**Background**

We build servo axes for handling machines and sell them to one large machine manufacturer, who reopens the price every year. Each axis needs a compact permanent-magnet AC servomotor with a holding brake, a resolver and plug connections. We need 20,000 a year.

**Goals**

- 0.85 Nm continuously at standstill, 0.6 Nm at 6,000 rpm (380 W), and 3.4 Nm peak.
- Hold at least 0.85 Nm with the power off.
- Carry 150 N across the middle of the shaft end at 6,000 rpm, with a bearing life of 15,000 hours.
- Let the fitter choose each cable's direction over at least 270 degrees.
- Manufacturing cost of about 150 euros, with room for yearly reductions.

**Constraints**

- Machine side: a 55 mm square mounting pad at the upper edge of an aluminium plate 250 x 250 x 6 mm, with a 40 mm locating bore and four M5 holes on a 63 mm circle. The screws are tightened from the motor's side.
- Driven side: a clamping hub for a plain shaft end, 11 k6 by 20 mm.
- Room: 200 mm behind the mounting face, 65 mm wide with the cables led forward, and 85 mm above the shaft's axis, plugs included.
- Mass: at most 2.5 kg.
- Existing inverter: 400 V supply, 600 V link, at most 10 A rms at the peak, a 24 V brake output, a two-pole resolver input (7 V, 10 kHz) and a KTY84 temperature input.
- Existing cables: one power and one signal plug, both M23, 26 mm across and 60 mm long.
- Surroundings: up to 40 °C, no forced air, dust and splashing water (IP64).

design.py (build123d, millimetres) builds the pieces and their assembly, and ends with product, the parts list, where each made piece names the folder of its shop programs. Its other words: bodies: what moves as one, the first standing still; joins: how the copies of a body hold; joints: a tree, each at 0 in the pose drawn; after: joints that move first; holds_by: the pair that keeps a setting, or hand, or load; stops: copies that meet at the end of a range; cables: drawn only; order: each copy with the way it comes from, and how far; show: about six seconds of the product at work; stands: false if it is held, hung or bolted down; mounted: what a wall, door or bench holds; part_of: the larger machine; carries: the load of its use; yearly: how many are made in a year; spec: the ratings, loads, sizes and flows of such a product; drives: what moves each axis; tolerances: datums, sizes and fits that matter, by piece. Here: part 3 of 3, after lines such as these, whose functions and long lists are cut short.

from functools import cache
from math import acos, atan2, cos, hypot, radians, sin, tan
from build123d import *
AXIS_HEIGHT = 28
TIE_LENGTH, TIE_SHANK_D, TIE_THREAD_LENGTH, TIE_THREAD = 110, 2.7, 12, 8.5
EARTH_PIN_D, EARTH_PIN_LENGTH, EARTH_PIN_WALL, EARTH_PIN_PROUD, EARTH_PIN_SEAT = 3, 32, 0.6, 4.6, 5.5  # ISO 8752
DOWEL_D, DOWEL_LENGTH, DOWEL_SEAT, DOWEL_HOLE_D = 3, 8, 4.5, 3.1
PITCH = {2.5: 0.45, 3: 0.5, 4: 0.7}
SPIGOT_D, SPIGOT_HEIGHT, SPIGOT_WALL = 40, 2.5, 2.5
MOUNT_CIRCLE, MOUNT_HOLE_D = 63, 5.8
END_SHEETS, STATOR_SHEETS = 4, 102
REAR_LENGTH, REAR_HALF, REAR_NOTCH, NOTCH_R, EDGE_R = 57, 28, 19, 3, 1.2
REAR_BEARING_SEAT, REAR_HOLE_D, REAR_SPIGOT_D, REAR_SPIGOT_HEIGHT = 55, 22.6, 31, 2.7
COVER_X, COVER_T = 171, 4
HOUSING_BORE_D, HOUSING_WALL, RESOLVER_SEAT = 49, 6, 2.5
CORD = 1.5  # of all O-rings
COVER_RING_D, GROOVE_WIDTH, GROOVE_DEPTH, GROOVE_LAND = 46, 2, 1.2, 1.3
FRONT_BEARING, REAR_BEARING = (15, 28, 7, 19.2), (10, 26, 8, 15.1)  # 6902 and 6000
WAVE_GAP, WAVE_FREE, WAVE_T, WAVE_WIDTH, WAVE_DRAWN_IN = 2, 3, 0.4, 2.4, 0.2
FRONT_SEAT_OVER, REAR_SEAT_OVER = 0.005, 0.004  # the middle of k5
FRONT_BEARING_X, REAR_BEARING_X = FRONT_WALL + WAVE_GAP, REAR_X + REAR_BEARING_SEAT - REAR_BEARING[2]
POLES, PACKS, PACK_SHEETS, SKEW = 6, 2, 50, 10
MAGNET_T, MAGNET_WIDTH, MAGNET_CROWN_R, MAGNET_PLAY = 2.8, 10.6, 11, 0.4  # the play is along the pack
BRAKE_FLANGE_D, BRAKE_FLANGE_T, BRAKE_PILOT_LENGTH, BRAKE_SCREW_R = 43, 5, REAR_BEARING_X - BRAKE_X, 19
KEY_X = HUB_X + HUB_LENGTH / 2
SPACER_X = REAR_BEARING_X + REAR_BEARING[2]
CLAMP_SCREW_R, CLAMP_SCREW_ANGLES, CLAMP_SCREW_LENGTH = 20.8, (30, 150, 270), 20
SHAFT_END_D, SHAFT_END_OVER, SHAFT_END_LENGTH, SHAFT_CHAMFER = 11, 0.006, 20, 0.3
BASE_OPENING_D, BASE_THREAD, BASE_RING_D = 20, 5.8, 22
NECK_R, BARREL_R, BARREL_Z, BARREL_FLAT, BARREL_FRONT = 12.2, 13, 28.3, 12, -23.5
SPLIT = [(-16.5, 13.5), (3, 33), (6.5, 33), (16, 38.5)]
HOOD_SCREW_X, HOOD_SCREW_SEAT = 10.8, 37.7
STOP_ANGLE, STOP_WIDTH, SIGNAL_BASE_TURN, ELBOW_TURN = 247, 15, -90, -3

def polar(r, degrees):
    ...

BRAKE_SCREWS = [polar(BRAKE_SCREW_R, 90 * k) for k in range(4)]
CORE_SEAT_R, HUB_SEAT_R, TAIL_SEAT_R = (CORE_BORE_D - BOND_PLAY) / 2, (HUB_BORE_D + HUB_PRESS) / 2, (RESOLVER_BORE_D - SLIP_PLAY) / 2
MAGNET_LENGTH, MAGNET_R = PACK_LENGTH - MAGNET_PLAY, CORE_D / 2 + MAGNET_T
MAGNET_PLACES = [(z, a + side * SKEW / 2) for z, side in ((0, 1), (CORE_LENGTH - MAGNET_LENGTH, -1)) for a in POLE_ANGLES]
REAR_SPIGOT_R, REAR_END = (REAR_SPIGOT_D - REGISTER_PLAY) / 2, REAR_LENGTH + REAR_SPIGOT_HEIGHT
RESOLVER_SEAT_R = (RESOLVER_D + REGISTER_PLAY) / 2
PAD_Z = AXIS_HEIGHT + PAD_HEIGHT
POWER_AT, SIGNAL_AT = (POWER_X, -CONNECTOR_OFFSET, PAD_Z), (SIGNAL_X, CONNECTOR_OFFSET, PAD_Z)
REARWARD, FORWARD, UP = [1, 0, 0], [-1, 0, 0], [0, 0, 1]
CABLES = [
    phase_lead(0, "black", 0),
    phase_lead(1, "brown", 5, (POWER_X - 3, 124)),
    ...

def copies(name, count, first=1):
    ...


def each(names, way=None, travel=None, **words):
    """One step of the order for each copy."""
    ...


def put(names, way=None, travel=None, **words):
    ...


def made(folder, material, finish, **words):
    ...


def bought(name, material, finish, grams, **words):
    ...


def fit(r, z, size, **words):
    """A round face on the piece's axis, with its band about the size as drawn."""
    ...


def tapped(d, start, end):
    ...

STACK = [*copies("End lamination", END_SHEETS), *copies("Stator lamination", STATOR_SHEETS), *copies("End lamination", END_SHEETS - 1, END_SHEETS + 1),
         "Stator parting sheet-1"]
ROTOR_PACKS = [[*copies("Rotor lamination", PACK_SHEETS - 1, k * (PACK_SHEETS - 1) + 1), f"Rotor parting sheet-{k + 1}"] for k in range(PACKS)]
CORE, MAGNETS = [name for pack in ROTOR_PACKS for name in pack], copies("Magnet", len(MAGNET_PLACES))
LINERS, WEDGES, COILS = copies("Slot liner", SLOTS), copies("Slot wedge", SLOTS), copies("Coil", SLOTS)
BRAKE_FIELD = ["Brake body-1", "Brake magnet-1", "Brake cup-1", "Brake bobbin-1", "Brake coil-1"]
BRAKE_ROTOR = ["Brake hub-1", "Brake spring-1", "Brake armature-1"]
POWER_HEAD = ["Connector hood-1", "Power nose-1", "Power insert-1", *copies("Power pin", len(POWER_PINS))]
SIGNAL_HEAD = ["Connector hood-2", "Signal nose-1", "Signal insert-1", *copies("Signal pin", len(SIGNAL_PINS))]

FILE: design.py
POWER_RANGE = [STOP_ANGLE - ELBOW_TURN + end for end in (STOP_WIDTH - 360, -STOP_WIDTH)]
SIGNAL_RANGE = [end + SIGNAL_BASE_TURN for end in POWER_RANGE]
BLACK, CASTING = "#26262a paint", "aluminium A380"
ELECTRICAL_STEEL = "electrical steel M400-50A"
LAMINATION_STRIP = f"{ELECTRICAL_STEEL} to EN 10106, insulated EC-5 on both sides"  # what is ordered
FIELD_UNIT, ARMATURE_UNIT = "permanent-magnet holding brake 24 V 0.3 A 1 Nm, field body", "permanent-magnet holding brake 1 Nm, hub with spring and armature"
SWIVEL_UNIT, HEAD_UNIT = "M23 elbow connector, swivel base with friction ring", "M23 elbow connector, hood with insert and crimp pins"

product = {
    "name": "AC servomotor with brake, resolver and swivel connectors",
    "yearly": 20000,
    "pieces": {
        "Front shield": made("front_shield", CASTING, BLACK),
        "Rear shield": made("rear_shield", CASTING, BLACK),
        "Resolver housing": made("resolver_housing", CASTING, BLACK),
        "End cover": made("end_cover", CASTING, BLACK),
        "Stator lamination": made("stator_lamination", ELECTRICAL_STEEL, BLACK),
        "End lamination": made("end_lamination", ELECTRICAL_STEEL, BLACK),
        "Stator parting sheet": made("stator_parting_sheet", ELECTRICAL_STEEL, BLACK),
        "Coil former": made("coil_former", "PPS-GF40", "#d9cfae plastic"),
        "Lead guard": made("lead_guard", "PPS-GF40", "#d9cfae plastic"),
        "Slot liner": made("slot_liner", "PET-aramid laminate NMN", "white plastic"),
        "Slot wedge": made("slot_wedge", "PPS", "#d9cfae plastic"),
        "Shaft": made("shaft", "steel C45", "steel"),
        "Rotor lamination": made("rotor_lamination", ELECTRICAL_STEEL, "steel"),
        "Rotor parting sheet": made("rotor_parting_sheet", ELECTRICAL_STEEL, "steel"),
        "Resolver spacer": made("resolver_spacer", "free-cutting steel 11SMnPb30", "steel"),
        "Clamp ring": made("clamp_ring", "structural steel S355", "zinc steel"),
        "Balancing ring": made("balancing_ring", "brass C360", "brass"),
        "Tie screw": made("tie_screw", "bolt steel 23MnB4", "blackened steel",
                          threads=[{"male": True, "d": 3, "pitch": PITCH[3], "from": [0, 0, -TIE_LENGTH], "to": [0, 0, TIE_THREAD_LENGTH - TIE_LENGTH]}]),
        "Gasket": made("gasket", "rubber NBR", "black rubber"),
        "Power grommet": made("power_grommet", "silicone", "#a8482e rubber"),
        "Signal grommet": made("signal_grommet", "silicone", "#a8482e rubber"),
        "Rating plate": made("rating_plate", "PET", "#e6e6e2 plastic"),
        "Seal label": made("seal_label", "PET", "#e8968a plastic"),
        "Warning label": made("warning_label", "PET", "#e6e6e2 plastic"),
        "Heat label": made("heat_label", "PET", "#d9a400 plastic"),
        "Coil": bought("enamelled copper winding wire 0.375 mm grade 2 class F, 65 turns", "copper", "copper", 9),
        "Temperature sensor": bought("temperature sensor KTY84-130 in an insulating sleeve", "glass", "black plastic", 0.2),
        "Magnet": bought(f"NdFeB loaf magnet N38SH {MAGNET_LENGTH} x {MAGNET_WIDTH} x {MAGNET_T}", "NdFeB", "nickel", 5.5),
        "Bandage": bought("glass tape in epoxy, 0.3 thick", "glass fibre", "#b9b27a plastic", 3.5),
        # Both bearings are ordered as 2RS C3, for their k5 seats and the warm rotor, with a polyurea grease for 150 C
        "Front inner ring": {"bought": "BEARING 6902"}, "Front outer ring": {"bought": "BEARING 6902"},
        "Rear inner ring": {"bought": "BEARING 6000"}, "Rear outer ring": {"bought": "BEARING 6000"},
        "Wave washer": bought(f"wave spring washer for a 28 bearing bore, free height {WAVE_FREE}, 60 N at {WAVE_GAP}", "spring steel", "blackened steel", 0.7, flexible=True),
        "Earth pin": bought(f"slotted spring pin ISO 8752 {EARTH_PIN_D}x{EARTH_PIN_LENGTH}", "spring steel", "steel", 1.1),
        "Brake body": bought(FIELD_UNIT, "steel", "zinc steel", 77, threads=[tapped(2.5, (x, y, 0), (x, y, -BRAKE_FLANGE_T)) for x, y in BRAKE_SCREWS]),
        "Brake cup": bought(FIELD_UNIT, "steel", "zinc steel", 38),
        "Brake magnet": bought(FIELD_UNIT, "NdFeB", "nickel", 5),
        "Brake bobbin": bought(FIELD_UNIT, "PA6-GF30", "black plastic", 1.3),
        "Brake coil": bought(FIELD_UNIT, "copper", "copper", 15),
        # The brake is drawn released, as when the motor runs; without current its armature lies on the poles
        "Brake hub": bought(ARMATURE_UNIT, "steel", "steel", 27),
        "Brake spring": bought(ARMATURE_UNIT, "spring steel", "blackened steel", 1),
        "Brake armature": bought(ARMATURE_UNIT, "steel", "steel", 18),
        "Key": bought("parallel key DIN 6885 A 4x4x8", "steel", "steel", 0.9),
        "Hub shim": bought("shim ring DIN 988 12x18x0.5", "steel", "steel", 0.5),
        "Resolver key": bought("parallel key DIN 6885 A 2x2x6", "steel", "steel", 0.2),
        "Resolver stator": bought("brushless resolver size 15, 2 poles, 7 V 10 kHz, stator", "steel", "steel", 60),
        "Resolver rotor": bought("brushless resolver size 15, 2 poles, rotor with keyway", "steel", "copper", 25),
        "Tail washer": bought("thick washer DIN 7349 M4, 200 HV", "steel", "zinc steel", 1.2),
        "Earth lug": bought("upright crimp ring terminal M3", "copper", "tin", 0.5),
        "Sensor sleeve": bought("silicone insulating sleeve 2.5 x 0.4, class H", "silicone", "#a8482e rubber", 0.3),
        "Earth washer": bought("serrated lock washer DIN 6798 A 3.2", "spring steel", "zinc steel", 0.05),
        "Connector base": bought(SWIVEL_UNIT, "zinc", BLACK, 30),
        "Connector neck": bought(SWIVEL_UNIT, "zinc", BLACK, 34,
                                 threads=[tapped(2.5, (HOOD_SCREW_X, 0, SPLIT[2][1] + 2.5), (HOOD_SCREW_X, 0, HOOD_SCREW_SEAT - 9.5))]),
        "Connector hood": bought(HEAD_UNIT, "zinc", BLACK, 33),
        "Power nose": bought(HEAD_UNIT, "brass", "nickel", 15),
        "Signal nose": bought(HEAD_UNIT, "brass", "nickel", 15),
        "Power insert": bought(HEAD_UNIT, "PA6", "#8c2f26 plastic", 4),
        "Signal insert": bought(HEAD_UNIT, "PA6", "#7f8a2a plastic", 4),
        "Power pin": bought(HEAD_UNIT, "brass", "gold", 0.7),
        "Signal pin": bought(HEAD_UNIT, "brass", "gold", 0.2),
        # The screws inside and the tie screws have a locking patch on their threads
        "Brake screw": {"bought": "ISO4762 M2.5x8"},
        "Housing screw": {"bought": "ISO4762 M3x12"},
        "Tail screw": {"bought": "ISO4762 M4x10"},
        "Clamp screw": {"bought": f"ISO4762 M2.5x{CLAMP_SCREW_LENGTH}"},
        "Earth screw": {"bought": "ISO7045 M3x6"},
        "Cover screw": {"bought": "ISO7045 M3x10", "finish": BLACK},
        "Base screw": {"bought": "ISO7045 M3x10", "finish": BLACK},
        "Hood screw": {"bought": "ISO7045 M2.5x8", "finish": BLACK},
        "Dowel": {"bought": f"ISO2338 {DOWEL_D}x{DOWEL_LENGTH}"},
        "Cover O-ring": {"bought": f"ORING {COVER_RING_D}x{CORD}", "material": "rubber NBR"},
        "Base O-ring": {"bought": f"ORING {BASE_RING_D}x{CORD}", "material": "rubber NBR"},
    },

    "tolerances": {
        "Shaft": {"features": [
            fit((SHAFT_END_D + SHAFT_END_OVER) / 2, -SHAFT_END_LENGTH / 2, [-0.005, 0.006]),  # k6
            fit((FRONT_BEARING[0] + FRONT_SEAT_OVER) / 2, FRONT_BEARING_X, "js5"),  # k5
            fit(HUB_SEAT_R, KEY_X, [-0.002, 0.009]),  # s6
            fit((REAR_BEARING[0] + REAR_SEAT_OVER) / 2, SPACER_X, "js5")]},  # k5
        "Front shield": {"features": [fit(SPIGOT_D / 2, -SPIGOT_HEIGHT / 2, [-0.005, 0.011], position=0.05)]},  # j6
        "Rear shield": {"features": [fit(REAR_SPIGOT_R, REAR_LENGTH + REAR_SPIGOT_HEIGHT / 2, "js6", position=0.02)]},
        "Resolver housing": {"features": [fit(REAR_SPIGOT_D / 2, RESOLVER_SEAT / 2, "H6"), fit(RESOLVER_SEAT_R, (RESOLVER_SEAT + HOUSING_WALL) / 2, "js6", position=0.02)]},
    },
    "bodies": {
        "frame": ["Front shield-1"],
        "rotor": ["Shaft-1", *CORE, *MAGNETS, *copies("Balancing ring", 2), "Bandage-1", "Front inner ring-1", "Rear inner ring-1", "Hub shim-1", "Key-1",
                  *BRAKE_ROTOR, "Resolver spacer-1", "Resolver key-1", "Resolver rotor-1", "Tail washer-1", "Tail screw-1"],
        "power elbow": ["Connector neck-1", *POWER_HEAD, "Hood screw-1"],
        "signal elbow": ["Connector neck-2", *SIGNAL_HEAD, "Hood screw-2"],
    },
    "joins": [
        # The stack's bare end faces are clamped on the shields, and an anaerobic sealant fills only their roughness
        # Resin bonds and seals the whole stator over the grip of its dimples; one bond a piece is listed
        *[[a, b, "glue"] for a, b in zip(STACK, STACK[1:])],
        ["Coil former-1", STACK[END_SHEETS], "glue"], ["Coil former-2", STACK[-END_SHEETS - 1], "glue"],
        *[[name, "Coil former-2", "glue"] for name in COILS], *[[name, coil, "glue"] for names in (LINERS, WEDGES) for name, coil in zip(names, COILS)],
        ["Temperature sensor-1", COILS[-1], "glue"], ["Sensor sleeve-1", "Temperature sensor-1", "glue"], ["Lead guard-1", "Coil former-2", "glue"],
        ["Earth pin-1", "Front shield-1", "press"], ["Earth pin-1", STACK[len(STACK) // 4], "press"],
        ["Earth pin-2", "Rear shield-1", "press"], ["Earth pin-2", STACK[-len(STACK) // 4], "press"],
        # Each rotor sheet's three pegs are pressed into the next, so that a pack is carried as one until it is bonded on the shaft
        *[[a, b, "press"] for pack in ROTOR_PACKS for a, b in zip(pack, pack[1:])],
        *[[name, "Shaft-1", "glue"] for name in [*CORE, *copies("Balancing ring", 2)]],
        *[[name, f"Balancing ring-{k // POLES + 1}", "glue"] for k, name in enumerate(MAGNETS)],
        *[["Bandage-1", name, "glue"] for name in MAGNETS],
        ["Front inner ring-1", "Shaft-1", "press"], ["Rear inner ring-1", "Shaft-1", "press"], ["Brake hub-1", "Shaft-1", "press"],
        ["Power grommet-1", "Connector base-1", "press"], ["Signal grommet-1", "Connector base-2", "press"],
        # A dowel m6 in H7 is a light press only, so a retaining compound secures it
        ["Dowel-1", "Rear shield-1", "press"],
        ["Rating plate-1", "Stator lamination-42", "glue"], ["Warning label-1", "Stator lamination-68", "glue"],
        ["Seal label-1", "Front shield-1", "glue"], ["Heat label-1", "Rear shield-1", "glue"],
    ],
    "joints": [
        {"name": "shaft", "type": "hinge", "on": "frame", "moves": "rotor", "at": [0, 0, AXIS_HEIGHT], "axis": REARWARD},
        {"name": "signal swivel", "type": "hinge", "on": "frame", "moves": "signal elbow", "at": list(SIGNAL_AT), "axis": UP, "range": SIGNAL_RANGE,
         "holds_by": ["Connector base-2", "Connector neck-2"]},
        {"name": "power swivel", "type": "hinge", "on": "frame", "moves": "power elbow", "at": list(POWER_AT), "axis": UP, "range": POWER_RANGE,
         "after": {"signal swivel": -180}, "holds_by": ["Connector base-1", "Connector neck-1"]},
    ],
    "stops": [{"joint": joint, "at": end, "between": [f"Connector neck-{k}", f"Connector base-{k}"]}
              for k, joint, ends in ((1, "power swivel", POWER_RANGE), (2, "signal swivel", SIGNAL_RANGE)) for end in ends],
    # All nine coils drive all twelve magnets
    "drives": [{"joint": "shaft", "by": ["Coil-1", "Magnet-1"], "rated": 0.6, "peak": 3.4, "speed": 36000, "brake": True}],
    "cables": CABLES,
    "order": [
        {"group": "stator", "steps": [
            put(STACK[:1]), *each(STACK[1:], REARWARD, 5), put(["Earth pin-1"], FORWARD, 35), put(["Earth pin-2"], REARWARD, 35),
            put(["Coil former-1"], FORWARD, 15), put(["Coil former-2"], REARWARD, 15), put(LINERS, REARWARD, 70),
            put(COILS, in_place="wound"), put(WEDGES, REARWARD, 75), *each(["Temperature sensor-1", "Lead guard-1"], REARWARD, 10)]},
        *[{"group": f"pack {k + 1}", "steps": [put(pack[:1]), *each(pack[1:], way, 5)]} for k, (pack, way) in enumerate(zip(ROTOR_PACKS, (REARWARD, FORWARD)))],
        {"group": "rotor", "steps": [
            put(["Shaft-1"]), *each(["Balancing ring-1", "@pack 1", "@pack 2", "Balancing ring-2"], REARWARD, 140),
            *[put([name], [0, *polar(1, a)], 10) for name, (_, a) in zip(MAGNETS, MAGNET_PLACES)], put(["Bandage-1"], in_place="wound"),
            put(["Hub shim-1"], REARWARD, 75), put(["Key-1"], UP, 10), put(BRAKE_ROTOR, REARWARD, 75), put(["Resolver key-1"], UP, 10),
            put(["Front inner ring-1", "Front outer ring-1"], FORWARD, 40)]},
        {"group": "front", "steps": [put(["Front shield-1"]), put(["Wave washer-1"], REARWARD, 30)]},
        put(["Rear shield-1"]), put(["Dowel-1"], REARWARD, 10), put(["Rear inner ring-1", "Rear outer ring-1"], FORWARD, 65),
        put(BRAKE_FIELD, FORWARD, 55), put(copies("Brake screw", 4), REARWARD, 25),
        # The rotor is pressed into the rear bearing, whose inner ring is backed from behind; a feeler then checks the brake's gap through the well
        put(["@rotor"], FORWARD, 85),
        # The shaft stays between centres, and the stator runs on a guided slide over a 0.25 brass sleeve that is drawn off the bandage afterwards
        put(["@stator"], FORWARD, 135), put(["Sensor sleeve-1"], in_place="threaded"), put(["@front"], FORWARD, 50), put(copies("Tie screw", 4), REARWARD, 145),
        put(["Resolver spacer-1"], REARWARD, 30), put(["Gasket-1"], REARWARD, 25), put(["Resolver housing-1"], REARWARD, 25), put(copies("Housing screw", 4), REARWARD, 45),
        *each(["Resolver rotor-1", "Tail washer-1", "Tail screw-1", "Resolver stator-1", "Clamp ring-1"], REARWARD, 35), put(copies("Clamp screw", 3), REARWARD, 40),
        *each(["Earth lug-1", "Earth washer-1", "Earth screw-1"], UP, 25), put(copies("Base O-ring", 2), UP, 5),
        *[put([f"Connector base-{k}", f"Connector neck-{k}"], UP, 10) for k in (1, 2)],
        *[put(copies("Base screw", 8)[k::2], path=[[0, 0, 10.5], [0, side * 8, 0], [0, 0, 30]]) for k, side in enumerate((-1, 1))],
        put(["Power grommet-1", "Signal grommet-1"], UP, 45), put(POWER_HEAD, UP, 30), put(SIGNAL_HEAD, UP, 30), put(copies("Hood screw", 2), UP, 15),
        {"group": "cover", "steps": [put(["End cover-1"]), put(["Cover O-ring-1"], FORWARD, 6)]},
        put(["@cover"], REARWARD, 10), put(copies("Cover screw", 4), REARWARD, 15),
        put(["Rating plate-1", "Seal label-1"], UP, 5), put(["Warning label-1", "Heat label-1"], [0, -1, 0], 5),
    ],
    "show": [
        {"move": {"power swivel": 90, "signal swivel": -180}, "seconds": 1.2},
        {"move": {"shaft": 1080}, "seconds": 2, "steady": True},
        {"move": {"shaft": 720}, "seconds": 0.8},
        {"move": {"shaft": 0}, "seconds": 1},
        {"move": {"power swivel": 0, "signal swivel": 0}, "seconds": 1.2},
    ],
    "carries": [{"on": ["Shaft-1"], "newtons": 150}],
    "part_of": "servo axis of a handling machine",
    "stands": False,
    "mounted": ["Front shield-1"],
    # 400 V is the winding's supply alone (the brake has its own 24 V, the resolver its own 7 V), and 380 W is the output at the shaft
    "spec": {"size": [SHAFT_END_LENGTH + COVER_X + COVER_T + 2.4, 2 * REAR_HALF, PAD_Z + BARREL_Z + BARREL_FLAT], "grams": 2000, "ip": 64,
             "volts": 400, "watts": 380, "mates": [["Front shield-1", f"PCD {MOUNT_CIRCLE}"]], "loads": [{"joint": "shaft", "newton_metres": 3.4}]},
}
